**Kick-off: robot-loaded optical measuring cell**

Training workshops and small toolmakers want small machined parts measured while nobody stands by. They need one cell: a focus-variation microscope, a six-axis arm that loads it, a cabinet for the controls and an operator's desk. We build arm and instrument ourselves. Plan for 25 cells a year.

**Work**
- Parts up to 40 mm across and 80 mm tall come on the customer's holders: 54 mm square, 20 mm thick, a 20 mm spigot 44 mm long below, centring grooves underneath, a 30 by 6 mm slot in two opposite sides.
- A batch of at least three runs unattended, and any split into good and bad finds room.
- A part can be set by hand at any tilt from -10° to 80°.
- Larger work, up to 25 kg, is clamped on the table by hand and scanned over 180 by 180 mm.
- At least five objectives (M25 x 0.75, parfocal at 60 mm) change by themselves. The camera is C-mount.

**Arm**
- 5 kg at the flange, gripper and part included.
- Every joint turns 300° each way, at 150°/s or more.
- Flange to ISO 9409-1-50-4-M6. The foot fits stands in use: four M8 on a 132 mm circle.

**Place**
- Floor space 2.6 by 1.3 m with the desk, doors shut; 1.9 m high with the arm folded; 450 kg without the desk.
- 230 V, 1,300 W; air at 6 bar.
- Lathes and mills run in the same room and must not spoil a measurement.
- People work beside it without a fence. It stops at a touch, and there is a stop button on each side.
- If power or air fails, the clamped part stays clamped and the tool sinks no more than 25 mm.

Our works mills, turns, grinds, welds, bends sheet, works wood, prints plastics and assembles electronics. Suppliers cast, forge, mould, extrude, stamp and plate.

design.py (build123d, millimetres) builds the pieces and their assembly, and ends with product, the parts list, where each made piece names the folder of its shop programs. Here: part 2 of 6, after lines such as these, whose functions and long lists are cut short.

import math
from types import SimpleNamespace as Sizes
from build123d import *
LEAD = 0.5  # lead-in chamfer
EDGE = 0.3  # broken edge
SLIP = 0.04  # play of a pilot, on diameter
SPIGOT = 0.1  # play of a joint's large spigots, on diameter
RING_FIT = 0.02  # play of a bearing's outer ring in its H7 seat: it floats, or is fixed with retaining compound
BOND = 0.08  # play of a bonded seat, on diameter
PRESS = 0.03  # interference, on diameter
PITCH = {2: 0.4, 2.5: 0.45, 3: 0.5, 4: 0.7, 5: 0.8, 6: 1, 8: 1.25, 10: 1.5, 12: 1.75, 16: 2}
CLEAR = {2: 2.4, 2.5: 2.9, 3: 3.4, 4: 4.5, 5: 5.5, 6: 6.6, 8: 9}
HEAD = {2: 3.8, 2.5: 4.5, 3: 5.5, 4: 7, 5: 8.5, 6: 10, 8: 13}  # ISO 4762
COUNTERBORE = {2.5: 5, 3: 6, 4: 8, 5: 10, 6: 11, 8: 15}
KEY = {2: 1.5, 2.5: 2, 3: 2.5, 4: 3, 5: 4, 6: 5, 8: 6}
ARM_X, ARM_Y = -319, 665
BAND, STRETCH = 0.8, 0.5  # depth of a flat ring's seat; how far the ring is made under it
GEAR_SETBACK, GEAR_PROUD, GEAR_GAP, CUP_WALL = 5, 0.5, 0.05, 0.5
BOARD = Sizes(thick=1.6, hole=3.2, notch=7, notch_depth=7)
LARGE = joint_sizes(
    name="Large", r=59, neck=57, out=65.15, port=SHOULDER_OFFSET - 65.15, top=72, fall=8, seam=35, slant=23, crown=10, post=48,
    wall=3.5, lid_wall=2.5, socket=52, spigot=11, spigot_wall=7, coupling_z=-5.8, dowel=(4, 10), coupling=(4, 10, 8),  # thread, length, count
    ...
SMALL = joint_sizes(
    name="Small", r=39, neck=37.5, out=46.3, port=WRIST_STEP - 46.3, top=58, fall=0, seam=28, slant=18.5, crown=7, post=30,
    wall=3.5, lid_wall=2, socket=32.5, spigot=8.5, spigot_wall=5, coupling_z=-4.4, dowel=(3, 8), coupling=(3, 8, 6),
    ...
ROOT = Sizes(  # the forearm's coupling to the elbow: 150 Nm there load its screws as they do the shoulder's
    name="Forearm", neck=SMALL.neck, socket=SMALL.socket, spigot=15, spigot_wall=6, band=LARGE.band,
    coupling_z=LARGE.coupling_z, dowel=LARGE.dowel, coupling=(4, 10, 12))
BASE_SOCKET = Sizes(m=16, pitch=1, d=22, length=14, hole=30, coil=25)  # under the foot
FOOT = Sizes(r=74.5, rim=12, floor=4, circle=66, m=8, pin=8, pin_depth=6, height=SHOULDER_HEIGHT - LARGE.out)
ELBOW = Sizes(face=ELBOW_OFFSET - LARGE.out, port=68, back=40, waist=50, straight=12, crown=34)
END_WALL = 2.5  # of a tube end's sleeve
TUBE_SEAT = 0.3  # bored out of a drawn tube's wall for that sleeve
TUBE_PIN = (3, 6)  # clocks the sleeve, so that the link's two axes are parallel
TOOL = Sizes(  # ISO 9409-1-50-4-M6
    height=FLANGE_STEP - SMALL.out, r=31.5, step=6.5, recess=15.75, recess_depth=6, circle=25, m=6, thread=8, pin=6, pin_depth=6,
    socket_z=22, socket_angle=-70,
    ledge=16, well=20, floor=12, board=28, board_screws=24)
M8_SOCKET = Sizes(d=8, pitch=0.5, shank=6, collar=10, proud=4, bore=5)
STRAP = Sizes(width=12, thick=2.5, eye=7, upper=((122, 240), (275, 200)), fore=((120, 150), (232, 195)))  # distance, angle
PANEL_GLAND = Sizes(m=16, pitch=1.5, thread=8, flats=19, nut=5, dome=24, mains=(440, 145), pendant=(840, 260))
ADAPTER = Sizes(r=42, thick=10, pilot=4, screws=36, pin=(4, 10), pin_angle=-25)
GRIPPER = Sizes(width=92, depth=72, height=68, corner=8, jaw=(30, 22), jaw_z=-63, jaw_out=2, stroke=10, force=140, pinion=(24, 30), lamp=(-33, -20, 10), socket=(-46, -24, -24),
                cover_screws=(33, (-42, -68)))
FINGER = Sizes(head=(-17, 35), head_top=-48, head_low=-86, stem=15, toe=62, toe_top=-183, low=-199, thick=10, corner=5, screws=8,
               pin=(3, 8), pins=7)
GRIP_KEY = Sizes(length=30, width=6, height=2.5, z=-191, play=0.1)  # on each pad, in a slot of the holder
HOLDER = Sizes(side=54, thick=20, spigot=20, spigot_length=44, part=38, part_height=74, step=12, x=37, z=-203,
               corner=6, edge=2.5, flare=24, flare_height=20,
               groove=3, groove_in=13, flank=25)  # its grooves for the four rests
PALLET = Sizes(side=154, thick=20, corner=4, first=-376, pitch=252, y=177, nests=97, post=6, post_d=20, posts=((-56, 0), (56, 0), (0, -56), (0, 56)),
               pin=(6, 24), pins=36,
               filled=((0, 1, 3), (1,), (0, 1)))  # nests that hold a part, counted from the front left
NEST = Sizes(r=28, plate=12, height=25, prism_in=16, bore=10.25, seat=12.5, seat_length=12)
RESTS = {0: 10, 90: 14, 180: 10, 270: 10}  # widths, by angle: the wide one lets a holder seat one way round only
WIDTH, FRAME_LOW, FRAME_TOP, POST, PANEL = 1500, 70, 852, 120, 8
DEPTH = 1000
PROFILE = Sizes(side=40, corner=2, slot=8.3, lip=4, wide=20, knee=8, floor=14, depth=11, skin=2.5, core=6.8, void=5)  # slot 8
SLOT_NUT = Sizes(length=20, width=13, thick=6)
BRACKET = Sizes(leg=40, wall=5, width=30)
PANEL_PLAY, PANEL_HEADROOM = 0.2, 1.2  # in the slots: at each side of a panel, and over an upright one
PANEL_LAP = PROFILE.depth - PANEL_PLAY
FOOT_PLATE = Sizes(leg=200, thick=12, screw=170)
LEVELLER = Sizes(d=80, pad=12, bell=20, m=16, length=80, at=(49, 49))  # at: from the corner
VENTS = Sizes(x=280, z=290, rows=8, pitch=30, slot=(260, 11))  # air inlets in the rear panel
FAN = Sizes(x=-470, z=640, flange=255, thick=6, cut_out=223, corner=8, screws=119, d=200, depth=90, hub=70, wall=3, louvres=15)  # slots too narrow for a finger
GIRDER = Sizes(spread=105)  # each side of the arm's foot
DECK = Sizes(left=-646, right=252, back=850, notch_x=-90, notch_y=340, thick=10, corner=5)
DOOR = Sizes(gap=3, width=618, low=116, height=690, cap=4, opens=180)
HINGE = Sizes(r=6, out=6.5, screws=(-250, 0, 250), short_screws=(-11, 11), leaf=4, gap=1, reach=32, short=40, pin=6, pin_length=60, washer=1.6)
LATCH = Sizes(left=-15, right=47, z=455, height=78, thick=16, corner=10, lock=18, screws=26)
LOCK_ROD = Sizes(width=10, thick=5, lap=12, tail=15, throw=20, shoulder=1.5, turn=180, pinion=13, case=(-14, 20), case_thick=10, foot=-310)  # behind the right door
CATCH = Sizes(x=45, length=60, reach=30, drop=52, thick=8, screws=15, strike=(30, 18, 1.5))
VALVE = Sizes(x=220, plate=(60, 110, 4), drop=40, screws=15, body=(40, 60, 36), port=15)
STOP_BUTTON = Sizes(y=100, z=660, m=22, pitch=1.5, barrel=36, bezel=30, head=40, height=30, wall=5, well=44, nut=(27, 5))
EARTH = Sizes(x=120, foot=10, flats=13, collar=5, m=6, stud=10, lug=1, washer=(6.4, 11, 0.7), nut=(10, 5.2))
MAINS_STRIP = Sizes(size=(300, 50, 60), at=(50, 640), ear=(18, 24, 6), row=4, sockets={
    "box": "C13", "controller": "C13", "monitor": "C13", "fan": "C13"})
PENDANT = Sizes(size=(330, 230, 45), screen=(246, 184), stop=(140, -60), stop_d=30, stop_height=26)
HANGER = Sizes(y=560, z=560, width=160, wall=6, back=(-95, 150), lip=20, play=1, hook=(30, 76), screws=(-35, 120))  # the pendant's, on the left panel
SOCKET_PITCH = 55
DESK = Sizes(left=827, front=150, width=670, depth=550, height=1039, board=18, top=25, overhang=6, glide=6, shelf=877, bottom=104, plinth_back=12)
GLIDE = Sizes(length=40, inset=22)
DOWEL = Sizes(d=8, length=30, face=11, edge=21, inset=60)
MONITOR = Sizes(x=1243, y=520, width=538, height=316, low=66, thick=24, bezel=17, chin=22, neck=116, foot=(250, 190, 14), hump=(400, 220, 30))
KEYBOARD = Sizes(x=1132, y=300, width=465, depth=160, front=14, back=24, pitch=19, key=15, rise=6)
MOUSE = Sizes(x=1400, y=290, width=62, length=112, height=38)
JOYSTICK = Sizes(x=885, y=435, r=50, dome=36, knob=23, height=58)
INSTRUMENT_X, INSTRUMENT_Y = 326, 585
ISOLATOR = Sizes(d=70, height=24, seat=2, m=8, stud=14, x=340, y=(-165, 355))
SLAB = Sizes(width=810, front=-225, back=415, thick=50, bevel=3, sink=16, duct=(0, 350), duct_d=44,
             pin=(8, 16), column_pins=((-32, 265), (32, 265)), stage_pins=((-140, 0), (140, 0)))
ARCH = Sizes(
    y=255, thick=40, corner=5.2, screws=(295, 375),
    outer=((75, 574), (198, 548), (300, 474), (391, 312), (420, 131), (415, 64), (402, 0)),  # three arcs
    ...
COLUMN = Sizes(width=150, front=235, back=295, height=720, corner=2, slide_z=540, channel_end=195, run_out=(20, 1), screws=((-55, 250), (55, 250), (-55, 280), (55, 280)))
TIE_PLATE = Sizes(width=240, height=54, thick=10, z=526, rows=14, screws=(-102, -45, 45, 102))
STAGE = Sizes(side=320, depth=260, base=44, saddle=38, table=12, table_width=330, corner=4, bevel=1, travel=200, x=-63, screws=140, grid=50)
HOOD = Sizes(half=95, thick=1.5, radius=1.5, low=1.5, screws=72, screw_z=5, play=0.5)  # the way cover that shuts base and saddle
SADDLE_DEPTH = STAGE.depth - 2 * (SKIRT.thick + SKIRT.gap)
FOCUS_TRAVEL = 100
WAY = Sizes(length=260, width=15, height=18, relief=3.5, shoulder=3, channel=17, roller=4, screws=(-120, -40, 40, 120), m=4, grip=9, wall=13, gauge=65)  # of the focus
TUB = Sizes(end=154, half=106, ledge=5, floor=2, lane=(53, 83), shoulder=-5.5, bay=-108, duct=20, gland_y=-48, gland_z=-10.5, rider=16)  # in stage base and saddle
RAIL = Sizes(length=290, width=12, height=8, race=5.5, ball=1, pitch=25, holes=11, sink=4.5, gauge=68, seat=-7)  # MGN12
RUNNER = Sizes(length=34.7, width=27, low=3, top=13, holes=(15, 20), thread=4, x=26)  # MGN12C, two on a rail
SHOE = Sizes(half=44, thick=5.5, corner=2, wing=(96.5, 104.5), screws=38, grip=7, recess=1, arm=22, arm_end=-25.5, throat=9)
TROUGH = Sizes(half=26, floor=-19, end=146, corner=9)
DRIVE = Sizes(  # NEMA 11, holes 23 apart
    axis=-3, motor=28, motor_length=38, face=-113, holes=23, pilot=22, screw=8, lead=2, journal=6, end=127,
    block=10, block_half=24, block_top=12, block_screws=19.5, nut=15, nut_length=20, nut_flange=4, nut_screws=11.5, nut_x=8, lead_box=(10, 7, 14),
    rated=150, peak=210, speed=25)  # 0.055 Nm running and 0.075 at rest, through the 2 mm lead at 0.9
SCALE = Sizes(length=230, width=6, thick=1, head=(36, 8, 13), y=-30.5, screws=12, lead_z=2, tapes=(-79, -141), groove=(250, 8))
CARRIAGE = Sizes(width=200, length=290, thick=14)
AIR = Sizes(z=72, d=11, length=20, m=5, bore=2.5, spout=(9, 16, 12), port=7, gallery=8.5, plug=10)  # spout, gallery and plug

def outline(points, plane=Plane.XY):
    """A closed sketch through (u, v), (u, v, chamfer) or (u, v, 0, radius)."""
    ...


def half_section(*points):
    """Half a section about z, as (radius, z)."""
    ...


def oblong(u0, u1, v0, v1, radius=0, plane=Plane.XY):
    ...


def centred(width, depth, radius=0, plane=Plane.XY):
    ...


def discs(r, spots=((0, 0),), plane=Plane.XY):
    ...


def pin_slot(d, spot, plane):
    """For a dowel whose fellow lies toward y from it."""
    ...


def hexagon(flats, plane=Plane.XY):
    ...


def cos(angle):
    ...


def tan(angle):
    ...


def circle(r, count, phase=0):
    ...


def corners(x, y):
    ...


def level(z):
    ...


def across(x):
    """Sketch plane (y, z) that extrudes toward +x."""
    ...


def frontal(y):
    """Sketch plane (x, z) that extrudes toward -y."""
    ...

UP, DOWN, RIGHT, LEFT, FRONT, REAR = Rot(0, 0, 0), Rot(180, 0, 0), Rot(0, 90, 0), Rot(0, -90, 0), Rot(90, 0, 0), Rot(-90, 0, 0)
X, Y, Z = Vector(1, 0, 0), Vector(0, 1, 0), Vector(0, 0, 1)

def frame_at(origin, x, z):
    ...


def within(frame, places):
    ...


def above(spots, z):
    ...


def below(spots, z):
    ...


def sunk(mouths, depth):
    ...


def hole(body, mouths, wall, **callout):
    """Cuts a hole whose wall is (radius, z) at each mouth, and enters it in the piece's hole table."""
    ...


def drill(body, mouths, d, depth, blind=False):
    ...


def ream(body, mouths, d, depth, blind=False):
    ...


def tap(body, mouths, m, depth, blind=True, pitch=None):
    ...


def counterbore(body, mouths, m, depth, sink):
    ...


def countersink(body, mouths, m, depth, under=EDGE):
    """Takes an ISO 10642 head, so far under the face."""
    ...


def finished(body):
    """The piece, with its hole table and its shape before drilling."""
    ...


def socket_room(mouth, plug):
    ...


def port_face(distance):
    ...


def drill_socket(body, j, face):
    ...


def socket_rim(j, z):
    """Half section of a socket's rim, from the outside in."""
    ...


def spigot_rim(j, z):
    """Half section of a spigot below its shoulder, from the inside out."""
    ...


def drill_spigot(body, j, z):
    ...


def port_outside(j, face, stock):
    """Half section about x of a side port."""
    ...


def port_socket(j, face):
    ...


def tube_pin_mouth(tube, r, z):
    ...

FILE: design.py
def make_tube_end(j, tube):
    sleeve, top = tube.r - tube.wall + TUBE_SEAT - BOND, tube.collar + tube.lap
    bore, spigot_bore = sleeve - END_WALL, j.socket - j.spigot_wall
    step = 0 if bore < spigot_bore else tube.collar
    collar = [(j.neck, 1), (tube.r, tube.collar)] if j.neck > tube.r else [(j.neck, tube.collar, EDGE)]  # it carries the port's neck on into the tube
    with BuildPart() as body:
        revolve(half_section(
            *spigot_rim(j, 0), (j.neck, 0), *collar, (sleeve, tube.collar), (sleeve, top, LEAD),
            (bore, top, LEAD), (bore, step), (spigot_bore, step)), Axis.Z)
        drill_spigot(body, j, 0)
        ream(body, [tube_pin_mouth(tube, sleeve, tube.collar + tube.lap / 2)], TUBE_PIN[0] + SLIP, END_WALL + LEAD)
    return finished(body)


def elbow_skin(stock=0):
    e = ELBOW
    with BuildPart() as body:
        revolve(half_section(
            (0, -e.back), (e.waist, -e.back, 0, e.crown), (LARGE.neck, e.face - LARGE.band), (LARGE.neck - BAND, e.face - LARGE.band),
            (LARGE.neck - BAND, e.face + stock), (0, e.face + stock)).rotate(Axis.Z, 180), Axis.Z)
        revolve(port_outside(ROOT, e.port, stock), Axis.X)
    return body.part


def elbow_room(top):
    e, wall = ELBOW, LARGE.wall
    with BuildPart() as body:
        revolve(half_section(
            (0, wall - e.back), (e.waist - wall, wall - e.back, 0, e.crown - wall), (LARGE.socket - 1, e.face - e.straight - LARGE.spigot),
            (LARGE.socket - 1, top), (0, top)).rotate(Axis.Z, 180), Axis.Z)
    return body.part


def make_elbow_counterpart():
    e = ELBOW
    with BuildPart() as body:
        add(elbow_skin())
        add(elbow_room(e.face), mode=Mode.SUBTRACT)
        extrude(discs(ROOT.socket - 1, plane=across(0)), e.port, mode=Mode.SUBTRACT)
        revolve(port_socket(LARGE, e.face).rotate(Axis.Y, -90), Axis.Z, mode=Mode.SUBTRACT)
        revolve(port_socket(ROOT, e.port), Axis.X, mode=Mode.SUBTRACT)
        drill_socket(body, LARGE, Pos(0, 0, e.face))
        drill_socket(body, ROOT, port_face(e.port))
    return finished(body)


def tool_socket_place():
    return Rot(0, 0, TOOL.socket_angle) * Pos(SMALL.neck, 0, TOOL.socket_z) * RIGHT


def make_tool_flange():
    t, j = TOOL, SMALL
    with BuildPart() as body:
        revolve(half_section(
            (0, t.recess_depth), (t.recess, t.recess_depth), (t.recess, 0, LEAD), (t.r, 0, LEAD), (t.r, t.step), (j.neck, t.step, 1.5),
            *socket_rim(j, t.height), (j.socket, t.ledge), (t.well, t.ledge), (t.well, t.floor), (0, t.floor)), Axis.Z)
        tap(body, below(circle(t.circle, 4, 45), 0), t.m, t.thread)
        ream(body, below([(0, t.circle)], 0), t.pin + SLIP, t.pin_depth, blind=True)
        tap(body, above(circle(t.board_screws, 2, t.socket_angle + 90), t.ledge), 3, 6)
        tap(body, [tool_socket_place()], M8_SOCKET.d, j.neck - j.socket + 1, blind=False, pitch=M8_SOCKET.pitch)
        drill_socket(body, j, Pos(0, 0, t.height))
    return finished(body)


def make_tool_board():
    with BuildPart() as body:
        extrude(discs(TOOL.board), BOARD.thick)
        drill(body, above(circle(TOOL.board_screws, 2, 90), BOARD.thick), BOARD.hole, BOARD.thick)
    return finished(body)


def make_tool_socket():
    s = M8_SOCKET
    with BuildPart() as body:
        revolve(half_section((0, -s.shank), (s.d / 2, -s.shank, EDGE), (s.d / 2, 0), (s.collar / 2, 0), (s.collar / 2, s.proud, LEAD), (s.bore / 2, s.proud), (s.bore / 2, 0), (0, 0)), Axis.Z)
    return body.part


def strap_eye(tube):
    return tube.r + STRAP.thick + STRAP.eye / 2


def make_strap(tube):
    with BuildPart() as body:
        with BuildSketch():
            Circle(tube.r + STRAP.thick)
            with Locations((strap_eye(tube), 0)):
                Circle(STRAP.eye / 2 + 1.5)
                Circle(STRAP.eye / 2, mode=Mode.SUBTRACT)
            Circle(tube.r, mode=Mode.SUBTRACT)
        extrude(amount=STRAP.width / 2, both=True)
    return body.part


# ================================================================ gripper and work
def adapter_pins():
    return below(circle(ADAPTER.screws, 2, ADAPTER.pin_angle), -ADAPTER.thick)


def make_gripper_adapter():
    a, pilot = ADAPTER, TOOL.recess - SLIP / 2
    with BuildPart() as body:
        revolve(half_section((0, -a.thick), (a.r, -a.thick, LEAD), (a.r, 0, LEAD), (pilot, 0), (pilot, a.pilot, LEAD), (0, a.pilot)), Axis.Z)
        counterbore(body, below(circle(TOOL.circle, 4, 45), -a.thick), TOOL.m, a.thick, TOOL.m + EDGE)
        ream(body, below([(0, TOOL.circle)], -a.thick), TOOL.pin, a.thick)
        tap(body, below(circle(a.screws, 2), -a.thick), 5, a.thick, blind=False)
        ream(body, adapter_pins(), a.pin[0], a.thick)
    return finished(body)


def make_gripper():
    g, top = GRIPPER, -ADAPTER.thick
    wide, high = (size / 2 + GEAR_GAP for size in g.jaw)
    with BuildPart() as body:
        extrude(centred(g.width, g.depth, g.corner, level(top)), -g.height)
        chamfer(body.edges().group_by(Axis.Z)[0], 2)
        extrude(oblong(-wide, wide, g.jaw_z - high, g.jaw_z + high, plane=Plane.XZ), g.depth, both=True, mode=Mode.SUBTRACT)
        add(socket_room(Pos(g.socket) * LEFT, "M8"), mode=Mode.SUBTRACT)
        drill(body, below([(0, 0)], g.jaw_z + high), g.pinion[0] + 0.1, g.pinion[1])
        counterbore(body, below(circle(ADAPTER.screws, 2), top - g.height), 5, g.height, g.height - 12)
        drill(body, [mouth * DOWN for mouth in adapter_pins()], ADAPTER.pin[0] + SLIP, ADAPTER.pin[1] / 2)
        for spot in [(side * g.cover_screws[0], -g.depth / 2, z) for side in (-1, 1) for z in g.cover_screws[1]]:  # the cover's sunk screw heads
            face = Plane(Pos(spot) * FRONT)
            extrude(discs(COUNTERBORE[3] / 2 + EDGE, plane=face) - discs(HEAD[3] / 2, plane=face), -1, mode=Mode.SUBTRACT)
            extrude(hexagon(KEY[3], face), -1.5, mode=Mode.SUBTRACT)
    return body.part


def make_gripper_lamp():
    r = GRIPPER.lamp[2] / 2
    with BuildPart() as body:
        revolve(half_section((0, 0), (r, 0), (r, 3, 0, 2.5), (0, 3)), Axis.Z)
    return body.part


def finger_mouths(y):
    return [Pos(side * FINGER.screws, y, GRIPPER.jaw_z) * FRONT for side in (-1, 1)]


def finger_pins():
    return [(0, GRIPPER.jaw_z + side * FINGER.pins) for side in (-1, 1)]


def grip_key(plane, play=0):
    with BuildSketch(plane) as sketch:
        SlotOverall(GRIP_KEY.length + play, GRIP_KEY.width + play)
    return sketch.sketch


def make_gripper_jaw():
    g = GRIPPER
    face = g.depth / 2 + g.jaw_out
    with BuildPart() as body:
        extrude(oblong(-g.jaw[0] / 2, g.jaw[0] / 2, g.jaw_z - g.jaw[1] / 2, g.jaw_z + g.jaw[1] / 2, plane=frontal(-g.jaw_out)), face - g.jaw_out)
        tap(body, finger_mouths(-face), 5, 12)
        drill(body, [Pos(x, -face, z) * FRONT for x, z in finger_pins()], FINGER.pin[0] + SLIP, FINGER.pin[1] / 2)
    return body.part


def make_finger(side):
    """Lying flat, pad up. side -1: the front finger; 1: its mirror image behind."""
    f, face = FINGER, GRIPPER.depth / 2 + GRIPPER.jaw_out
    shape = [(f.head[0], f.head_top), (f.head[1], f.head_top), (f.head[1], f.head_low), (f.stem, f.head_low), (f.stem, f.toe_top),
             (f.toe, f.toe_top), (f.toe, f.low), (-f.stem, f.low)]
    with BuildPart() as body:
        extrude(outline([(side * x, z, 0, f.corner) for x, z in shape]), -f.thick)
        extrude(oblong(side * f.stem, side * f.toe, f.low, f.toe_top, f.corner), face - HOLDER.side / 2)
        extrude(grip_key(Plane((side * HOLDER.x, GRIP_KEY.z, face - HOLDER.side / 2))), GRIP_KEY.height)
        ream(body, below(finger_pins(), -f.thick), f.pin[0], f.thick)
        counterbore(body, below([(-f.screws, GRIPPER.jaw_z), (f.screws, GRIPPER.jaw_z)], -f.thick), 5, f.thick, f.thick / 2)
    return finished(body)


def make_holder():
    h = HOLDER
    top, neck = h.thick + h.part_height, h.spigot / 2 - 3
    with BuildPart() as body:
        extrude(centred(h.side, h.side, h.corner), h.thick)
        fillet(body.edges().group_by(Axis.Z)[-1], h.edge)
        revolve(half_section(
            (0, -h.spigot_length), (h.spigot / 2, -h.spigot_length, 2), (h.spigot / 2, 8 - h.spigot_length), (neck, 11 - h.spigot_length),
            (h.spigot / 2, 18 - h.spigot_length), (h.spigot / 2, 0), (h.part / 2, 0), (h.part / 2, top, 1), (0, top)), Axis.Z)
        with BuildSketch(Plane.XZ):  # the part flares into its base
            with Locations((0, h.thick)):
                Rectangle(h.flare, h.flare_height, align=Align.MIN)
            with Locations((h.flare, h.thick + h.flare_height)):
                Ellipse(h.flare - h.part / 2, h.flare_height, mode=Mode.SUBTRACT)
        revolve(axis=Axis.Z)
        extrude(oblong(-h.side, 0, -h.side, -h.part / 4, plane=level(top)), -h.step, mode=Mode.SUBTRACT)
        for angle, width in RESTS.items():
            floor = (width + RING_FIT) / 2
            mouth = floor + h.groove * tan(h.flank)
            groove = outline([(-mouth, 0), (mouth, 0), (floor, h.groove), (-floor, h.groove)], across(h.groove_in))
            extrude(groove.rotate(Axis.Z, angle), h.side / 2, mode=Mode.SUBTRACT)
        for side, way in ((-1, FRONT), (1, REAR)):
            floor = Plane(Pos(0, side * (h.side / 2 - GRIP_KEY.height - GRIP_KEY.play), GRIP_KEY.z - h.z) * way)
            extrude(grip_key(floor, GRIP_KEY.play), h.groove, taper=-h.flank, mode=Mode.SUBTRACT)
    return body.part


def make_pallet():
    p = PALLET
    with BuildPart() as body:
        extrude(centred(p.side, p.side, p.corner), p.thick)
        ream(body, above(corners(p.nests / 2, p.nests / 2), p.thick), 2 * NEST.seat, p.thick)
        counterbore(body, above(p.posts, p.thick), 6, p.thick, 9)
        ream(body, above(circle(p.pins, 2), p.thick), p.pin[0] + SLIP, p.thick)
    return finished(body)


def make_pallet_post():
    with BuildPart() as body:
        revolve(half_section((CLEAR[6] / 2, 0), (PALLET.post_d / 2, 0, LEAD), (PALLET.post_d / 2, PALLET.post, LEAD), (CLEAR[6] / 2, PALLET.post)), Axis.Z)
    return finished(body)


def nest_section():
    n, seat = NEST, NEST.seat + PRESS
    return half_section(
        (n.bore, -n.seat_length), (seat, -n.seat_length, 1), (seat, 0), (n.r, 0, LEAD), (n.r, n.height, 2), (n.prism_in, n.height, 2),
        (n.prism_in, n.plate), (n.bore, n.plate, 2))


def make_nest():
    n = NEST
    with BuildPart() as body:
        revolve(nest_section(), Axis.Z)
        for x, y in corners(1, 1):  # leaves four rests
            extrude(oblong(x * RESTS[180 - 90 * y] / 2, x * n.r, y * RESTS[90 - 90 * x] / 2, y * n.r, plane=level(n.plate)), n.height, mode=Mode.SUBTRACT)
    return finished(body)


# ================================================================ cabinet
HALF = PROFILE.side / 2
OPENING = WIDTH / 2 - POST  # half the width between the posts
SIDE_X, RAIL_LOW, RAIL_TOP = WIDTH / 2 - HALF, FRAME_LOW + HALF, FRAME_TOP - HALF
BEARERS = (ARM_X - FOOT.circle * cos(45), ARM_X + FOOT.circle * cos(45), INSTRUMENT_X - ISOLATOR.x, OPENING - 2 * PROFILE.side)
TOP_SCREWS = [(side * SIDE_X, y) for side in (-1, 1) for y in (100, DEPTH - 100)]
DECK_SCREWS = [(BEARERS[0], 70), (BEARERS[0], DECK.back - 30), (BEARERS[2], 70), (BEARERS[2], DECK.notch_y - 30)]
FOOT_BOLTS = [(ARM_X + x, ARM_Y + y) for x, y in circle(FOOT.circle, 4, 45)]
PALLET_X = [PALLET.first + k * PALLET.pitch for k in range(3)]
CABLE_PORT = Sizes(x=520, z=170, d=60, wall=3, lip=4)  # in the rear panel
CELLS = (-PROFILE.side, 0, PROFILE.side)  # of the posts' and girders' profile
GIRDER_X, GIRDER_Y, GIRDER_Z = SIDE_X - PROFILE.side, (ARM_Y - GIRDER.spread, ARM_Y + GIRDER.spread), RAIL_TOP - HALF - POST / 2
PANEL_Z = (RAIL_LOW + RAIL_TOP - PANEL_HEADROOM) / 2  # the middle of an upright panel
FLOOR_Z = RAIL_LOW + PANEL - PROFILE.slot / 2  # the floor panel's top
SIDE_FACE, REAR_FACE = SIDE_X + PANEL / 2, DEPTH - HALF + PANEL / 2  # the panels' outsides
AT_FLOOR, AT_REAR_PANEL = Pos(0, DEPTH / 2, FLOOR_Z - PANEL), Pos(0, REAR_FACE, PANEL_Z) * FRONT
AT_FAN = frame_at((FAN.x, REAR_FACE, FAN.z), -X, Y)
AT_MAINS_GLAND = Pos(PANEL_GLAND.mains[0], REAR_FACE, PANEL_GLAND.mains[1]) * REAR
AT_PENDANT_GLAND = Pos(-SIDE_FACE, *PANEL_GLAND.pendant) * LEFT
AT_HANGER = frame_at((-SIDE_FACE, HANGER.y, HANGER.z), -Y, -X)


def profile_section(slots, cells=1):
    """Slot 8 profile. slots: the ways (degrees) in which a cell's chambers are open; the others are closed by a skin."""
    p = PROFILE
    lip, knee, floor = HALF - p.lip, HALF - p.knee, HALF - p.depth
    chamber = [(lip, p.wide / 2, 0, LEAD), (knee, p.wide / 2), (floor, p.floor / 2), (floor, -p.floor / 2), (knee, -p.wide / 2), (lip, -p.wide / 2, 0, LEAD)]
    mouth = [(lip, -p.slot / 2), (HALF, -p.slot / 2), (HALF, p.slot / 2), (lip, p.slot / 2)]
    void = HALF - p.skin - p.void / 2
    with BuildSketch() as sketch:
        RectangleRounded(cells * p.side, p.side, p.corner)
        for cell in range(cells):
            middle = Pos((cell - (cells - 1) / 2) * p.side, 0)
            for way in [90, 270] + [180] * (cell == 0) + [0] * (cell == cells - 1):
                add(middle * Rot(0, 0, way) * outline(chamber + mouth * (way in slots)), mode=Mode.SUBTRACT)
            if cell:
                add(middle * oblong(floor - p.side, -floor, 1 - floor, floor - 1, 1), mode=Mode.SUBTRACT)
                for side in (-1, 1):
                    add(middle * oblong(-HALF - 7, -HALF + 7, side * (floor + 2), side * (HALF - p.skin), 1), mode=Mode.SUBTRACT)
            add(middle * discs(p.core / 2), mode=Mode.SUBTRACT)
        with Locations(*corners(void + (cells - 1) * HALF, void)):
            RectangleRounded(p.void, p.void, 1, mode=Mode.SUBTRACT)
    return sketch.sketch


def tap_core(body, mouths, depth=24):
    hole(body, mouths, [(4, 0), (4, -depth), (0, -depth)], kind="tap", d=PROFILE.core, depth=depth + 4, blind=True, size=8, length=depth, pitch=PITCH[8])


def make_corner_post():
    height = FRAME_TOP - FRAME_LOW
    ends = [Pos(POST / 2, 0, height - HALF) * RIGHT, Pos(-POST / 2, 0, height - HALF) * LEFT]
    with BuildPart() as body:
        extrude(profile_section((0, 90, 180), 3), height)
        tap_core(body, below([(x, 0) for x in CELLS], 0))
        drill(body, ends[:1], CLEAR[8], POST)
        drill(body, ends, HEAD[8] + LEAD, PROFILE.lip + 1, blind=True)
    return finished(body)


def make_long_rail():
    length = 2 * OPENING
    with BuildPart() as body:
        extrude(profile_section((0, 90, 180)), length)
        tap_core(body, [DOWN, Pos(0, 0, length)])
    return finished(body)


def make_cross_rail():
    with BuildPart() as body:
        extrude(profile_section((0, 90, 180, 270)), DEPTH - 2 * PROFILE.side)
    return finished(body)


def girder_mouths():
    return [Pos(x, -HALF, y - PROFILE.side) * FRONT for y in GIRDER_Y for x in CELLS]


def make_side_girder():
    with BuildPart() as body:
        extrude(profile_section((0, 90, 180), 3), DEPTH - 2 * PROFILE.side)
        drill(body, girder_mouths(), CLEAR[8], PROFILE.side)
        drill(body, girder_mouths(), HEAD[8] + LEAD, PROFILE.lip + 1, blind=True)
    return finished(body)


def make_long_girder():
    length, cores = 2 * (GIRDER_X - HALF), [(x, 0) for x in CELLS]
    with BuildPart() as body:
        extrude(profile_section((0, 90, 180), 3), length)
        tap_core(body, below(cores, 0) + above(cores, length))
    return finished(body)


def make_slot_nut():
    n = SLOT_NUT
    with BuildPart() as body:
        extrude(outline([(-n.width / 2, 0), (n.width / 2, 0), (n.width / 2, -n.thick, 1.5), (-n.width / 2, -n.thick, 1.5)], Plane.YZ), n.length / 2, both=True)
        tap(body, [UP], 8, n.thick, blind=False)
    return body.part


def bracket_seats():
    return [Pos(BRACKET.wall, HALF, 0) * RIGHT, Pos(HALF, BRACKET.wall, 0) * REAR]


def make_angle_bracket():
    b = BRACKET
    with BuildPart() as body:
        extrude(outline([(0, 0), (b.leg, 0), (b.leg, b.wall), (b.wall, b.wall), (b.wall, b.leg), (0, b.leg)]), b.width / 2, both=True)
        drill(body, bracket_seats(), CLEAR[8], b.wall)
    return finished(body)


def foot_plate_screws():
    """From the cabinet's corner: two into the post, one into each rail."""
    return [(HALF, HALF), (POST - HALF, HALF), (FOOT_PLATE.screw, HALF), (HALF, FOOT_PLATE.screw)]


def make_foot_plate():
    f, side = FOOT_PLATE, PROFILE.side
    with BuildPart() as body:
        extrude(outline([(*corner, 0, PROFILE.corner) for corner in ((0, 0), (f.leg, 0), (f.leg, side), (side, f.leg), (0, f.leg))]), f.thick)
        drill(body, above(foot_plate_screws(), f.thick), CLEAR[8], f.thick)
        tap(body, above([LEVELLER.at], f.thick), LEVELLER.m, f.thick, blind=False)
    return finished(body)


def make_levelling_foot():
    f = LEVELLER
    with BuildPart() as body:
        revolve(half_section((0, 0), (f.d / 2, 0, 1), (f.d / 2, f.bell, 0, f.bell - f.pad), (f.m / 2, f.bell), (f.m / 2, f.length, 1), (0, f.length)), Axis.Z)
        extrude(hexagon(1.5 * f.m, level(f.bell)), 10)
    return body.part


def make_floor_panel():
    x, y = SIDE_X - HALF + PANEL_LAP, DEPTH / 2 - PROFILE.side + PANEL_LAP
    with BuildPart() as body:
        with BuildSketch() as sketch:
            Rectangle(2 * x, 2 * (y - 50))
            Rectangle(2 * (OPENING - 5), 2 * y)
            fillet(sketch.vertices(), 6)
        extrude(amount=PANEL)
        tap(body, within(AT_FLOOR, [Pos(*MAINS_STRIP.at, FLOOR_Z) * mouth for mouth in above(strip_ears(), 0)]), 5, PANEL, blind=False)
    return finished(body)


PANEL_HEIGHT = RAIL_TOP - RAIL_LOW - PROFILE.side + 2 * PROFILE.depth - PANEL_HEADROOM


def side_panel_place(side):
    return frame_at((side * SIDE_FACE, DEPTH / 2, PANEL_Z), -Y * side, -X * side)


def make_side_panel(side):
    """Lying flat, inner face up."""
    b = STOP_BUTTON
    spot = [(side * (DEPTH / 2 - b.y), b.z - PANEL_Z)]
    with BuildPart() as body:
        extrude(centred(DEPTH - 2 * (PROFILE.side - PANEL_LAP), PANEL_HEIGHT, 2), PANEL)
        extrude(discs((b.m + LEAD) / 2, spot), PANEL, mode=Mode.SUBTRACT)
        extrude(discs(b.well / 2, spot, level(b.wall)), PANEL, mode=Mode.SUBTRACT)
        if side < 0:
            tap(body, within(side_panel_place(side), [AT_HANGER * mouth for mouth in hanger_mouths(0)]), 5, PANEL, blind=False)
            tap(body, within(side_panel_place(side), [AT_PENDANT_GLAND]), PANEL_GLAND.m, PANEL, blind=False, pitch=PANEL_GLAND.pitch)
    return finished(body)


def make_rear_panel():
    with BuildPart() as body:
        extrude(centred(2 * (OPENING + PANEL_LAP), PANEL_HEIGHT, 2), PANEL)
        extrude(discs(CABLE_PORT.d / 2, [(CABLE_PORT.x, CABLE_PORT.z - PANEL_Z)]), PANEL, mode=Mode.SUBTRACT)
        with BuildSketch():
            with Locations((-VENTS.x, VENTS.z - PANEL_Z), (VENTS.x, VENTS.z - PANEL_Z)):
                with GridLocations(0, VENTS.pitch, 1, VENTS.rows):
                    SlotOverall(*VENTS.slot)
            with Locations((FAN.x, FAN.z - PANEL_Z)):
                RectangleRounded(FAN.cut_out, FAN.cut_out, FAN.corner)
        extrude(amount=PANEL, mode=Mode.SUBTRACT)
        tap(body, within(AT_REAR_PANEL, [AT_FAN * mouth for mouth in fan_mouths(0)]), 5, PANEL, blind=False)
        tap(body, within(AT_REAR_PANEL, [AT_MAINS_GLAND]), PANEL_GLAND.m, PANEL, blind=False, pitch=PANEL_GLAND.pitch)
    return finished(body)


def fan_mouths(z):
    return above(corners(FAN.screws, FAN.screws), z)


def make_cabinet_fan():
    f, side = FAN, FAN.cut_out - 1
    with BuildPart() as body:
        extrude(centred(f.flange, f.flange, 4), f.thick)
        extrude(centred(side, side, f.corner), -2 * PANEL)
        extrude(discs(f.d / 2 + f.wall), -f.depth)
        extrude(discs(f.d / 2), -f.depth, mode=Mode.SUBTRACT)
        extrude(centred(f.d, f.d), -PANEL, mode=Mode.SUBTRACT)
        extrude(discs(f.hub / 2, plane=level(-f.depth)), f.depth / 2)
        with BuildSketch(level(-f.depth)):
            Rectangle(f.d + f.wall, 2 * f.wall)
            Rectangle(2 * f.wall, f.d + f.wall)
        extrude(amount=2 * f.wall)
        with BuildSketch():
            with GridLocations(0, f.d / f.louvres, 1, f.louvres):
                SlotOverall(f.d - f.wall, f.d / f.louvres - 2 * f.wall)
        extrude(amount=f.thick, mode=Mode.SUBTRACT)
        drill(body, fan_mouths(f.thick), CLEAR[5], f.thick)
    return body.part


def make_grommet():
    p = CABLE_PORT
    r = p.d / 2 + 2 * EDGE
    with BuildPart() as body:
        revolve(half_section((r - p.wall, -PANEL), (r, -PANEL, 1), (r, 0), (r + p.lip, 0), (r + p.lip, p.wall, 1), (r - p.wall, p.wall, 0, 2)), Axis.Z)
    return body.part


def make_table_top():
    duct = (INSTRUMENT_X + SLAB.duct[0], INSTRUMENT_Y + SLAB.duct[1])
    with BuildPart() as body:
        extrude(oblong(-WIDTH / 2, WIDTH / 2, 0, DEPTH, PROFILE.corner), PANEL)
        extrude(discs(SLAB.duct_d / 2, [(ARM_X, ARM_Y), duct]), PANEL, mode=Mode.SUBTRACT)
        feet = [(INSTRUMENT_X + x, INSTRUMENT_Y + y) for x, y in isolator_spots()]
        extrude(discs((ISOLATOR.d + SPIGOT) / 2, feet, level(PANEL)), -ISOLATOR.seat, mode=Mode.SUBTRACT)
        drill(body, above(DECK_SCREWS + FOOT_BOLTS, PANEL), CLEAR[8], PANEL)
        countersink(body, above(TOP_SCREWS, PANEL), 8, PANEL)
    return finished(body)


def make_deck():
    d = DECK
    shape = ((d.left, 0), (d.right, 0), (d.right, d.notch_y), (d.notch_x, d.notch_y), (d.notch_x, d.back), (d.left, d.back))
    with BuildPart() as body:
        extrude(outline([(*corner, 0, d.corner) for corner in shape]), d.thick)
        extrude(discs(BASE_SOCKET.hole / 2, [(ARM_X, ARM_Y)]), d.thick, mode=Mode.SUBTRACT)
        drill(body, above(FOOT_BOLTS, d.thick), CLEAR[8], d.thick)
        countersink(body, above(DECK_SCREWS, d.thick), 8, d.thick)
        ream(body, above([(ARM_X + x, ARM_Y + y) for x, y in circle(FOOT.circle, 2, 90)], d.thick), FOOT.pin, d.thick)
        tap(body, above([(x + dx, PALLET.y + dy) for x in PALLET_X for dx, dy in PALLET.posts], d.thick), 6, d.thick, blind=False)
        ream(body, above([(x + dx, PALLET.y + dy) for x in PALLET_X for dx, dy in circle(PALLET.pins, 2)], d.thick), PALLET.pin[0], d.thick)
    return finished(body)


STILE = DOOR.height - 2 * DOOR.cap
DOOR_RAIL = DOOR.width - 2 * PROFILE.side
DOOR_RAIL_Z = DOOR.height / 2 - HALF
LONG_LEAF = DOOR.height - 2 * (HINGE.short + HINGE.washer)
SHORT_LEAF_Z = (DOOR.height - HINGE.short) / 2
LOCK_X = DOOR.gap + HALF


def make_door_stile():
    mouths = [Pos(HALF, 0, side * DOOR_RAIL_Z) * RIGHT for side in (-1, 1)]
    with BuildPart() as body:
        extrude(profile_section((0, 180)), STILE / 2, both=True)
        drill(body, mouths, CLEAR[8], PROFILE.side)
        drill(body, mouths, HEAD[8] + LEAD, PROFILE.lip + 1, blind=True)
    return finished(body)


def make_door_rail():
    with BuildPart() as body:
        extrude(profile_section((0,)), DOOR_RAIL)
        tap_core(body, [DOWN, Pos(0, 0, DOOR_RAIL)])
    return finished(body)


def make_door_panel():
    with BuildPart() as body:
        extrude(centred(DOOR_RAIL + 2 * PANEL_LAP, 2 * (DOOR_RAIL_Z - HALF + PANEL_LAP), 2), PANEL)
    return finished(body)


def make_end_cap():
    p = PROFILE
    void = HALF - p.skin - p.void / 2
    with BuildPart() as body:
        extrude(centred(p.side, p.side, p.corner), DOOR.cap)
        extrude(discs(p.core / 2 + PRESS), -8)
        extrude(discs(p.void / 2, corners(void, void)[::2]), -4)
    return body.part


def hinge_section():
    """About the pin; the leaf lies on its +x side."""
    h = HINGE
    with BuildSketch() as sketch:
        Circle(h.r)
        add(oblong(h.gap / 2, h.gap / 2 + h.leaf, 0, h.r + h.reach, LEAD))
        Circle(h.pin / 2 - 0.2, mode=Mode.SUBTRACT)
    return sketch.sketch


def leaf_mouths(heights):
    return [Pos(HINGE.gap / 2, HINGE.out + HALF, z) * LEFT for z in heights]


def make_hinge_leaf(length, heights):
    with BuildPart() as body:
        extrude(hinge_section(), length / 2, both=True)
        if length < HINGE.pin_length:
            ream(body, [Pos(0, 0, length / 2)], HINGE.pin, length)
        else:
            drill(body, [Pos(0, 0, length / 2), Pos(0, 0, -length / 2) * DOWN], HINGE.pin + 0.2, HINGE.pin_length - HINGE.short + 2, blind=True)
        countersink(body, leaf_mouths(heights), 4, HINGE.leaf)
    return finished(body)


def make_hinge_nut():
    n = SLOT_NUT
    with BuildPart() as body:
        extrude(centred(n.length, n.width), -n.thick)
        tap(body, [UP], 4, n.thick, blind=False)
    return body.part


def make_latch():
    a = LATCH
    with BuildPart() as body:
        extrude(outline([(a.left, -a.height / 2, 0, 3), (a.right, -a.height / 2, 0, a.corner), (a.right, a.height / 2, 0, a.corner), (a.left, a.height / 2, 0, 3)], frontal(0)), a.thick)
        chamfer(body.edges().group_by(Axis.Y)[0], 1.5)
        paddle = [(2, -26), (12, -26), (12, -13), (35, -13), (35, 13), (12, 13), (12, 26), (2, 26)]
        extrude(outline([(*corner, 0, 2) for corner in paddle], frontal(-a.thick)), 5)
        drill(body, [Pos(LOCK_X, 0, 0) * REAR], a.lock + 2 * GEAR_GAP, 2 * a.thick)
        tap(body, latch_mouths(), 5, 11)
    return body.part


def make_lock_barrel():
    """Its spindle passes the stile and ends in the pinion that drives the rod."""
    face = LATCH.thick + 8
    with BuildPart() as body:
        extrude(discs(LATCH.lock / 2, plane=frontal(-LEAD)), face - LEAD)
        extrude(discs(LOCK_ROD.pinion / 2, plane=frontal(-LEAD)), -PROFILE.side - LOCK_ROD.thick - LEAD)
        extrude(centred(2, 8, plane=frontal(-face)), -4, mode=Mode.SUBTRACT)
    return body.part


def rod_section(z, play=0, shoulder=0):
    r, x = LOCK_ROD, LOCK_ROD.pinion / 2 + GEAR_GAP
    return oblong(x - play, x + r.width + shoulder + play, PROFILE.side + PANEL_PLAY - play, PROFILE.side + PANEL_PLAY + r.thick + play, plane=level(z))


def make_lock_rod():
    """Shot: its foot stands behind the bottom rail, and the shoulder of its rack lies on the case."""
    r, low = LOCK_ROD, RAIL_LOW + HALF - LOCK_ROD.lap - LATCH.z
    with BuildPart() as body:
        extrude(rod_section(low), r.tail - low)
        extrude(rod_section(-r.throw, shoulder=r.shoulder), r.throw + r.tail)
        chamfer(body.edges().group_by(Axis.Z)[0].sort_by(Axis.Y)[0], 2)
    return body.part


def rod_case_mouths(y):
    return [Pos(0, y, z) * REAR for z in (LATCH.screws, -LATCH.screws, LOCK_ROD.foot)]


def make_rod_case():
    r, back, low = LOCK_ROD, PROFILE.side + LOCK_ROD.case_thick, DOOR.low + DOOR.cap - LATCH.z
    with BuildPart() as body:
        extrude(oblong(*r.case, low, LATCH.height / 2, 2, frontal(back)), r.case_thick)
        extrude(rod_section(low, PANEL_PLAY), -low, mode=Mode.SUBTRACT)
        extrude(rod_section(-r.throw, PANEL_PLAY, r.shoulder), r.tail + 2 * r.throw, mode=Mode.SUBTRACT)
        drill(body, [Pos(0, PROFILE.side, 0) * FRONT], r.pinion + 2 * GEAR_GAP, r.thick + LEAD)
        drill(body, rod_case_mouths(back), CLEAR[5], r.case_thick)
    return body.part


def latch_mouths():
    return [Pos(LOCK_X, 0, side * LATCH.screws) * REAR for side in (-1, 1)]


def make_latch_stile():
    z = LATCH.z - DOOR.low - DOOR.height / 2
    plain = make_door_stile()
    with BuildPart() as body:
        add(plain)
        body.holes, body.blank = plain.holes, plain.blank
        *through, foot = [Pos(0, 0, z) * mouth for mouth in rod_case_mouths(-HALF)]
        drill(body, [mouth * DOWN for mouth in through], CLEAR[5], PROFILE.side)
        drill(body, [Pos(0, HALF, z) * REAR], LOCK_ROD.pinion + LEAD, PROFILE.side)
        tap(body, [foot * DOWN], 5, PROFILE.lip, blind=False)
    return finished(body)


def catch_seats():
    return [Pos(CATCH.x + side * CATCH.screws, CATCH.thick, 0) * REAR for side in (-1, 1)]


def make_door_catch():
    c = CATCH
    with BuildPart() as body:
        extrude(oblong(c.x - c.length / 2, c.x + c.length / 2, -c.drop, 12, 3, frontal(c.thick)), c.thick)
        extrude(oblong(-c.reach, c.x, -c.drop, -HALF - 2, 3, frontal(c.thick)), c.thick)
        extrude(oblong(-c.length, 2 * c.length, -c.drop, -HALF, plane=frontal(c.strike[2])), c.strike[2], mode=Mode.SUBTRACT)
        drill(body, catch_seats(), CLEAR[8], c.thick)
    return body.part


def make_strike_plate():
    with BuildPart() as body:
        extrude(centred(*CATCH.strike[:2], 2), CATCH.strike[2])
    return body.part


def socket_place(case, name):
    """Sockets stand in rows on a case's back, from the top down."""
    row, column = divmod(list(case.sockets).index(name), case.row)
    return Pos((column - 1) * SOCKET_PITCH, case.size[1] / 2, case.size[2] - (row + 0.5) * SOCKET_PITCH) * REAR


STOP_SOCKET = Pos(0, 0, -STOP_BUTTON.barrel) * DOWN


def make_stop_button():
    b = STOP_BUTTON
    with BuildPart() as body:
        revolve(half_section((0, -b.barrel), (b.m / 2, -b.barrel, 1), (b.m / 2, 0), (b.bezel / 2, 0), (b.bezel / 2, b.height / 2), (b.head / 2, b.height / 2),
                             (b.head / 2, b.height, 0, 8), (0, b.height)), Axis.Z)
        add(socket_room(STOP_SOCKET, "M8"), mode=Mode.SUBTRACT)
    return body.part


def make_earth_stud():
    e = EARTH
    with BuildPart() as body:
        revolve(half_section((0, -e.foot), (4, -e.foot, LEAD), (4, 0), (e.m / 2, 0), (e.m / 2, e.collar + e.stud, LEAD), (0, e.collar + e.stud)), Axis.Z)
        extrude(hexagon(e.flats), e.collar)
    return body.part


def valve_port(side, y):
    v = VALVE
    return Pos(side * v.body[0] / 2, y - v.drop - v.port, v.plate[2] + v.body[2] / 2) * (RIGHT if side > 0 else LEFT)


VALVE_OUT, VALVE_IN, VALVE_COIL = valve_port(1, VALVE.port), valve_port(1, -VALVE.port), valve_port(-1, -VALVE.port)

def make_air_valve():
    v = VALVE
    with BuildPart() as body:
        extrude(centred(*v.plate[:2], 4, Plane((0, -v.drop, 0))), v.plate[2])
        extrude(centred(*v.body[:2], 3, Plane((0, -v.drop - v.port, v.plate[2]))), v.body[2])
        add(socket_room(VALVE_COIL, "M8"), mode=Mode.SUBTRACT)
        drill(body, [VALVE_IN, VALVE_OUT], AIR.bore, v.port)
        drill(body, above(circle(v.screws, 2), v.plate[2]), CLEAR[8], v.plate[2])
    return body.part


def make_teach_pendant():
    p = PENDANT
    with BuildPart() as body:
        extrude(centred(*p.size[:2], 20), p.size[2])
        extrude(centred(*p.screen, 3, Plane((-15, 0, p.size[2]))), -2, mode=Mode.SUBTRACT)
        extrude(discs(p.stop_d / 3, [p.stop], level(p.size[2])), p.stop_height)
        extrude(discs(p.stop_d / 2, [p.stop], level(p.size[2] + p.stop_height)), -p.stop_height / 2)
    return body.part


def hanger_mouths(z):
    return above([(0, y) for y in HANGER.screws], z)


def make_pendant_hanger():
    """Its back on z = 0, y up from the tray that the pendant stands in."""
    h = HANGER
    with BuildPart() as body:
        extrude(oblong(-h.width / 2, h.width / 2, *h.back, 5), h.wall)
        for width, floor, out in ((h.width, 0, h.wall + PENDANT.size[2] + h.play), (h.hook[0], h.back[0] + h.wall, h.hook[1])):
            shape = [(floor, 0), (floor, out), (floor + h.lip, out), (floor + h.lip, out + h.wall), (floor - h.wall, out + h.wall, 0, h.wall), (floor - h.wall, 0)]
            extrude(outline(shape, Plane.YZ), width / 2, both=True)
        countersink(body, hanger_mouths(h.wall), 5, h.wall)
    return body.part


def strip_ears():
    return circle((MAINS_STRIP.size[0] + MAINS_STRIP.ear[0]) / 2, 2)


def make_mains_strip():
    reach, width, thick = MAINS_STRIP.ear
    with BuildPart() as body:
        add(make_case(MAINS_STRIP))
        extrude(centred(MAINS_STRIP.size[0] + 2 * reach, width, 5), thick)
        drill(body, above(strip_ears(), thick), CLEAR[5], thick)
    return body.part


def make_case(case, feet=0):
    """A bought unit's case, standing on z = 0"""
    width, depth, height = case.size
    with BuildPart() as body:
        extrude(centred(width, depth, 5, level(feet)), height - feet)
        if feet:
            extrude(discs(12, corners(width / 2 - 25, depth / 2 - 25)), feet)
            with BuildSketch(frontal(-depth / 2)):
                with Locations((0, height / 4)):
                    with GridLocations(0, 14, 1, 8):
                        SlotOverall(0.6 * width, 6)
            extrude(amount=-3, mode=Mode.SUBTRACT)
        for name, plug in case.sockets.items():
            add(socket_room(socket_place(case, name), plug), mode=Mode.SUBTRACT)
    return body.part


# ================================================================ desk: its origin is on the floor, in the middle of its front
DESK_INSIDE = DESK.width / 2 - DESK.board
DESK_UNDER = DESK.height - DESK.top
DOWEL_Y = (DOWEL.inset, DESK.depth - DESK.board - DOWEL.inset)
BACK_DOWELS = (DESK.bottom + 2 * DOWEL.inset, DESK.shelf - DOWEL.inset)
PLINTH_DOWELS = (DESK.glide + 22, DESK.bottom - 22)


def side_dowels():
    """(y, z) of the dowels in a side."""
    d, mid = DESK, DESK.board / 2
    return ([(y, z + mid) for z in (d.bottom, d.shelf) for y in DOWEL_Y] + [(d.depth - mid, z) for z in BACK_DOWELS]
            + [(d.plinth_back + mid, z) for z in PLINTH_DOWELS])


def make_desk_side(side):
    """Lying flat, inner face up; x runs up the desk."""
    d = DESK
    with BuildPart() as body:
        extrude(oblong(d.glide, DESK_UNDER, 0, side * d.depth), d.board)
        drill(body, above([(z, side * y) for y, z in side_dowels()], d.board), DOWEL.d + 0.1, DOWEL.face, blind=True)
        drill(body, [Pos(DESK_UNDER, side * y, d.board / 2) * RIGHT for y in DOWEL_Y], DOWEL.d + 0.1, DOWEL.edge, blind=True)
    return finished(body)


def make_desk_board(width, dowels):
    """A board between the sides, lying flat."""
    with BuildPart() as body:
        extrude(oblong(-DESK_INSIDE, DESK_INSIDE, 0, width), DESK.board)
        mouths = [Pos(side * DESK_INSIDE, y, DESK.board / 2) * way for side, way in ((-1, LEFT), (1, RIGHT)) for y in dowels]
        drill(body, mouths, DOWEL.d + 0.1, DOWEL.edge, blind=True)
    return finished(body)


def make_desk_shelf():
    return make_desk_board(DESK.depth - DESK.board, DOWEL_Y)


def make_desk_back():
    return make_desk_board(DESK_UNDER - DESK.bottom, [z - DESK.bottom for z in BACK_DOWELS])


def make_desk_plinth():
    return make_desk_board(DESK.bottom - DESK.glide, [z - DESK.glide for z in PLINTH_DOWELS])


def top_dowels():
    return [(side * (DESK_INSIDE + DESK.board / 2), y) for side in (-1, 1) for y in DOWEL_Y]


def make_desk_top():
    d = DESK
    with BuildPart() as body:
        extrude(oblong(-d.width / 2 - d.overhang, d.width / 2 + d.overhang, -d.overhang, d.depth, 2), d.top)
        drill(body, below(top_dowels(), 0), DOWEL.d + 0.1, DOWEL.face, blind=True)
    return finished(body)


def glide_spots():
    return [(side * (DESK_INSIDE + DESK.board / 2), y) for side in (-1, 1) for y in (GLIDE.inset, DESK.depth - GLIDE.inset)]


def make_glide():
    with BuildPart() as body:
        extrude(centred(DESK.board - 2, GLIDE.length, 3), DESK.glide)
    return body.part


def screen_sketch():
    m = MONITOR
    return oblong(m.bezel - m.width / 2, m.width / 2 - m.bezel, m.low + m.chin, m.low + m.height - m.bezel, plane=frontal(4))


def make_monitor():
    m = MONITOR
    middle = m.low + m.height / 2
    with BuildPart() as body:
        extrude(oblong(-m.width / 2, m.width / 2, m.low, m.low + m.height, 4, frontal(m.thick)), m.thick)
        extrude(oblong(-m.hump[0] / 2, m.hump[0] / 2, middle - m.hump[1] / 2, middle + m.hump[1] / 2, 25, frontal(m.thick)), -m.hump[2])
        extrude(oblong(-m.neck / 2, m.neck / 2, m.thick + 15, m.thick + 50, 10), middle)
        extrude(centred(*m.foot[:2], 20, Plane((0, m.thick, 0))), m.foot[2])
        extrude(screen_sketch(), 4, mode=Mode.SUBTRACT)
    return body.part


def make_screen():
    with BuildPart() as body:
        extrude(screen_sketch(), 2)
    return body.part


def make_keyboard():
    k = KEYBOARD
    slope = math.degrees(math.atan2(k.back - k.front, k.depth))
    deck = Plane(Pos(0, 0, (k.front + k.back) / 2 - 1) * Rot(slope, 0, 0))
    keys = [(column, row) for row in range(6) for column in range(15) if row or not 3 < column < 10]
    keys += [(15.5 + column, row) for row in (0, 3, 4, 5) for column in range(3)] + [(16.5, 1)]
    keys += [(19 + column, row) for row in range(5) for column in range(4)]
    spot = lambda column, row: ((column - 11) * k.pitch, (row - 2.75 + (row == 5) / 2) * k.pitch)
    with BuildPart() as body:
        extrude(outline([(-k.depth / 2, 0), (k.depth / 2, 0), (k.depth / 2, k.back, 0, 4), (-k.depth / 2, k.front, 0, 4)], Plane.YZ), k.width / 2, both=True)
        with BuildSketch(deck):
            with Locations(*[spot(*key) for key in keys]):
                Rectangle(k.key, k.key)
            with Locations(spot(6.5, 0)):
                Rectangle(5 * k.pitch + k.key, k.key)
        extrude(amount=k.rise + 1)
    return body.part


def make_mouse():
    m = MOUSE
    with BuildPart() as body:
        for z, share in ((0, 0.94), (0.35, 1), (0.8, 0.76), (1, 0.3)):
            with BuildSketch(level(z * m.height)):
                Ellipse(share * m.length / 2, share * m.width / 2, rotation=90)
        loft()
        extrude(discs(10, [(m.length / 4, m.height - 9)], Plane.YZ), 3, both=True)
    return body.part


def make_joystick():
    k = JOYSTICK
    with BuildPart() as body:
        revolve(half_section((0, 0), (k.r, 0, 2), (k.r, k.dome, 0, k.r - k.knob - 1), (k.knob - 4, k.dome), (k.knob, k.dome + 6), (k.knob, k.height, 0, 5), (0, k.height)), Axis.Z)
    return body.part


# ================================================================ instrument: frame
def isolator_spots():
    return [(side * ISOLATOR.x, y) for side in (-1, 1) for y in ISOLATOR.y]


def arch_spots():
    return [(side * x, ARCH.y + ARCH.thick / 2) for side in (-1, 1) for x in ARCH.screws]


def slab_threads():
    return above(corners(STAGE.screws, STAGE.screws), 0) + below(isolator_spots(), -SLAB.thick)


def make_slab():
    s = SLAB
    with BuildPart() as body:
        extrude(oblong(-s.width / 2, s.width / 2, s.front, s.back, s.bevel + 1), -s.thick)
        extrude(discs(s.duct_d / 2, [s.duct]), -s.thick, mode=Mode.SUBTRACT)
        chamfer(body.edges().group_by(Axis.Z)[-1], s.bevel)
        extrude(discs(COUNTERBORE[8] / 2, [*COLUMN.screws, *arch_spots()], level(-s.thick)), s.sink, mode=Mode.SUBTRACT)
        tap(body, slab_threads(), 8, 18)
        ream(body, above([*s.column_pins, *s.stage_pins], 0), s.pin[0], s.pin[1] / 2, blind=True)
        drill(body, below([*COLUMN.screws, *arch_spots()], -s.thick), CLEAR[8], s.thick)
    return body.part


def make_isolator():
    i = ISOLATOR
    with BuildPart() as body:
        revolve(half_section((0, -i.height), (i.d / 2, -i.height, LEAD), (i.d / 2, 2 * i.seat - i.height), (i.d / 2 - 5, 0, 0, 3), (i.m / 2, 0), (i.m / 2, i.stud, LEAD), (0, i.stud)), Axis.Z)
    return body.part


def make_arch():
    """Lying flat; the left one is the same piece turned over."""
    a = ARCH
    with BuildPart() as body:
        with BuildSketch():
            with BuildLine():
                for chord in (a.outer, a.inner):
                    for k in range(0, len(chord) - 1, 2):
                        ThreePointArc(*chord[k:k + 3])
                Line(a.outer[-1], a.inner[0])
                Line(a.inner[-1], a.outer[0])
            make_face()
        extrude(amount=a.thick)
        for first, second, third, bow in a.windows:
            with BuildSketch() as window:
                with BuildLine():
                    Polyline(first, second, third)
                    ThreePointArc(third, bow, first)
                make_face()
                fillet(window.vertices(), a.corner)
            extrude(amount=a.thick, dir=(0, 0, 1), mode=Mode.SUBTRACT)
        tap(body, above([(TIE_PLATE.screws[-1], TIE_PLATE.z + side * TIE_PLATE.rows) for side in (-1, 1)], a.thick), 8, 16)
        tap(body, below([(TIE_PLATE.screws[-1], TIE_PLATE.z + side * TIE_PLATE.rows) for side in (-1, 1)], 0), 8, 16)
        tap(body, [Pos(x, 0, a.thick / 2) * FRONT for x in a.screws], 8, 20)
    return finished(body)


def tie_spots():
    return [(x, side * TIE_PLATE.rows) for x in TIE_PLATE.screws for side in (-1, 1)]


def make_tie_plate():
    t = TIE_PLATE
    with BuildPart() as body:
        extrude(centred(t.width, t.height, 5), t.thick)
        drill(body, above(tie_spots(), t.thick), CLEAR[8], t.thick)
    return finished(body)


# ================================================================ instrument: slides
SLIDE_TOP = WAY.height - WAY.shoulder  # the underside of the focus carriage
SHOE_LOW = RAIL.seat + RUNNER.top
SHOE_TOP, WING_TOP = SHOE_LOW + SHOE.thick, TUB.rider + SHOE.recess
AT_Y = Pos(0, 0, STAGE.base - WAY.wall) * Rot(0, 0, -90)
AT_X = Pos(0, 0, STAGE.base - WAY.wall + TUB.rider + STAGE.saddle - WAY.wall) * Rot(0, 0, 180)
AT_Z = Plane((0, COLUMN.front + WAY.wall, COLUMN.slide_z), x_dir=(0, 0, -1), z_dir=(0, -1, 0)).location
AT_CARRIAGE = AT_Z * Pos(-FOCUS_TRAVEL / 2, 0, 0)  # the head is right up while the arm is in
AT_TABLE = AT_X * Pos(-STAGE.x, 0, 0)
AT_FIXTURE = AT_TABLE * Rot(0, 0, 180) * Pos(0, 0, TUB.rider + STAGE.table)
BASE_GLAND = Pos(-STAGE.side / 2, TUB.gland_y, TUB.gland_z) * LEFT
SADDLE_SINK = SHOE.recess + EDGE  # of the screw heads under the saddle, where a shoe lies over them
SADDLE_GLAND = Pos(TUB.duct / 2 - TUB.end, -SADDLE_DEPTH / 2, TUB.gland_z) * FRONT
CARRIAGE_Y = COLUMN.front + WAY.wall - SLIDE_TOP - CARRIAGE.thick  # its front face


def way_spots(moving):
    return [(x, side * (WAY.gauge - WAY.width * (0.5 + moving))) for x in WAY.screws for side in (-1, 1)]


def block_spots(x):
    return [(x + DRIVE.block / 2, side * DRIVE.block_screws) for side in (-1, 1)]


def head_spots():
    return [(side * SCALE.screws, SCALE.y) for side in (-1, 1)]


def block_screw_mouths(low):
    return below(block_spots(DRIVE.face) + block_spots(DRIVE.end), low)


def drill_bed(body, low, floor, under=EDGE):
    """Holes for a slide's drive and read head; low is the bed's underside, floor the face under the head."""
    tap(body, above(head_spots(), floor), 3, 7)
    countersink(body, block_screw_mouths(low), 4, TROUGH.floor - low, under)


def rail_spots(y=0):
    return [((k - RAIL.holes // 2) * RAIL.pitch, y) for k in range(RAIL.holes)]


def rail_screws(y):
    """Every second hole is enough for the stage's light load."""
    return rail_spots(y)[::2]


def hood_mouths(x):
    return [Pos(end * x, side * HOOD.screws, HOOD.screw_z) * way for end, way in ((-1, LEFT), (1, RIGHT)) for side in (-1, 1)]


def tub_pocket(x0, x1, y0, y1, floor):
    extrude(oblong(x0, x1, y0, y1, TROUGH.corner, level(floor)), WAY.wall - floor, mode=Mode.SUBTRACT)


def tub(depth, thick):
    """A stage's bed, walled all round. The rail on +y lies against a shoulder, and the other is set to it."""
    t, (inner, outer), datum = TUB, TUB.lane, RAIL.gauge - RAIL.width / 2
    with BuildPart() as body:
        extrude(centred(STAGE.side, depth, STAGE.corner, level(WAY.wall)), -thick)
        tub_pocket(-t.end, t.end, -t.half, t.half, t.ledge)
        chamfer(body.edges().group_by(Axis.Z)[-1], STAGE.bevel)
        tub_pocket(-t.end, t.end, -outer, outer, t.floor)
        tub_pocket(-t.end, t.end, inner, outer, t.shoulder)
        tub_pocket(-t.end, t.end, datum, outer, RAIL.seat)
        tub_pocket(-t.end, t.end, -outer, -inner, RAIL.seat)
        tub_pocket(-t.end, TROUGH.end, -TROUGH.half, TROUGH.half, TROUGH.floor)
        tub_pocket(-t.end, t.bay, -datum, 0, TROUGH.floor)  # room for the leads
    return body.part


def drill_tub(body, thick, under=EDGE):
    drill_bed(body, WAY.wall - thick, TUB.floor, under)
    tap(body, above(rail_screws(-RAIL.gauge) + rail_screws(RAIL.gauge), RAIL.seat), 3, 8)
    tap(body, hood_mouths(STAGE.side / 2), 3, STAGE.side / 2 - TUB.end, blind=False)


def rider_recesses():
    """In the underside of saddle and table: the scale's groove, and the shoes' seats, of which the one on +y squares the axis."""
    (inner, outer), end, face = SHOE.wing, SHOE.half + 2 * STAGE.corner, level(TUB.rider)
    with BuildPart() as room:
        extrude(oblong(-end, end, inner, outer + 2, STAGE.corner, face), SHOE.recess)
        extrude(oblong(-end, end, -outer - 1, 1 - inner, STAGE.corner, face), SHOE.recess)
        extrude(Pos(0, SCALE.y) * centred(*SCALE.groove, SCALE.groove[1] / 2 - LEAD, face), SCALE.thick)
    return room.part


def wing_spots():
    return corners(SHOE.screws, sum(SHOE.wing) / 2)


def wing_seats():
    """Where the heads of the screws bear that hold saddle or table on its shoes."""
    return above(wing_spots(), TUB.rider + SHOE.grip)


def make_stage_base():
    s, (d, length) = STAGE, SLAB.pin
    round_pin, second_pin = within(AT_Y, below(SLAB.stage_pins, 0))
    with BuildPart() as body:
        add(tub(s.side, s.base))
        extrude(pin_slot(d + RING_FIT, (0, second_pin.position.Y), level(WAY.wall - s.base)), length / 2 + 1, mode=Mode.SUBTRACT)
        drill_tub(body, s.base)
        counterbore(body, above(corners(s.screws, s.screws), WAY.wall), 8, s.base, 9)
        tap(body, [BASE_GLAND], PANEL_GLAND.m, PANEL_GLAND.thread, blind=False, pitch=PANEL_GLAND.pitch)
        ream(body, [round_pin], d + RING_FIT, length / 2 + 1, blind=True)
    return finished(body)


def make_stage_saddle():
    s, t, low = STAGE, TUB, WAY.wall - STAGE.saddle
    mouths = sunk(within(AT_X, [AT_Y * seat for seat in wing_seats()]), low + SHOE.grip - t.floor)
    with BuildPart() as body:
        add(tub(SADDLE_DEPTH, s.saddle))
        tub_pocket(-t.end, t.duct - t.end, -t.half, 0, TROUGH.floor)  # the leads' way under the rail
        add(AT_X.inverse() * AT_Y * rider_recesses(), mode=Mode.SUBTRACT)
        drill_tub(body, s.saddle, SADDLE_SINK)
        counterbore(body, mouths, 4, t.floor - low, t.floor - low - SHOE.grip)
        tap(body, [SADDLE_GLAND], PANEL_GLAND.m, SADDLE_DEPTH / 2 - t.half + TROUGH.corner / 2, blind=False, pitch=PANEL_GLAND.pitch)
    return finished(body)
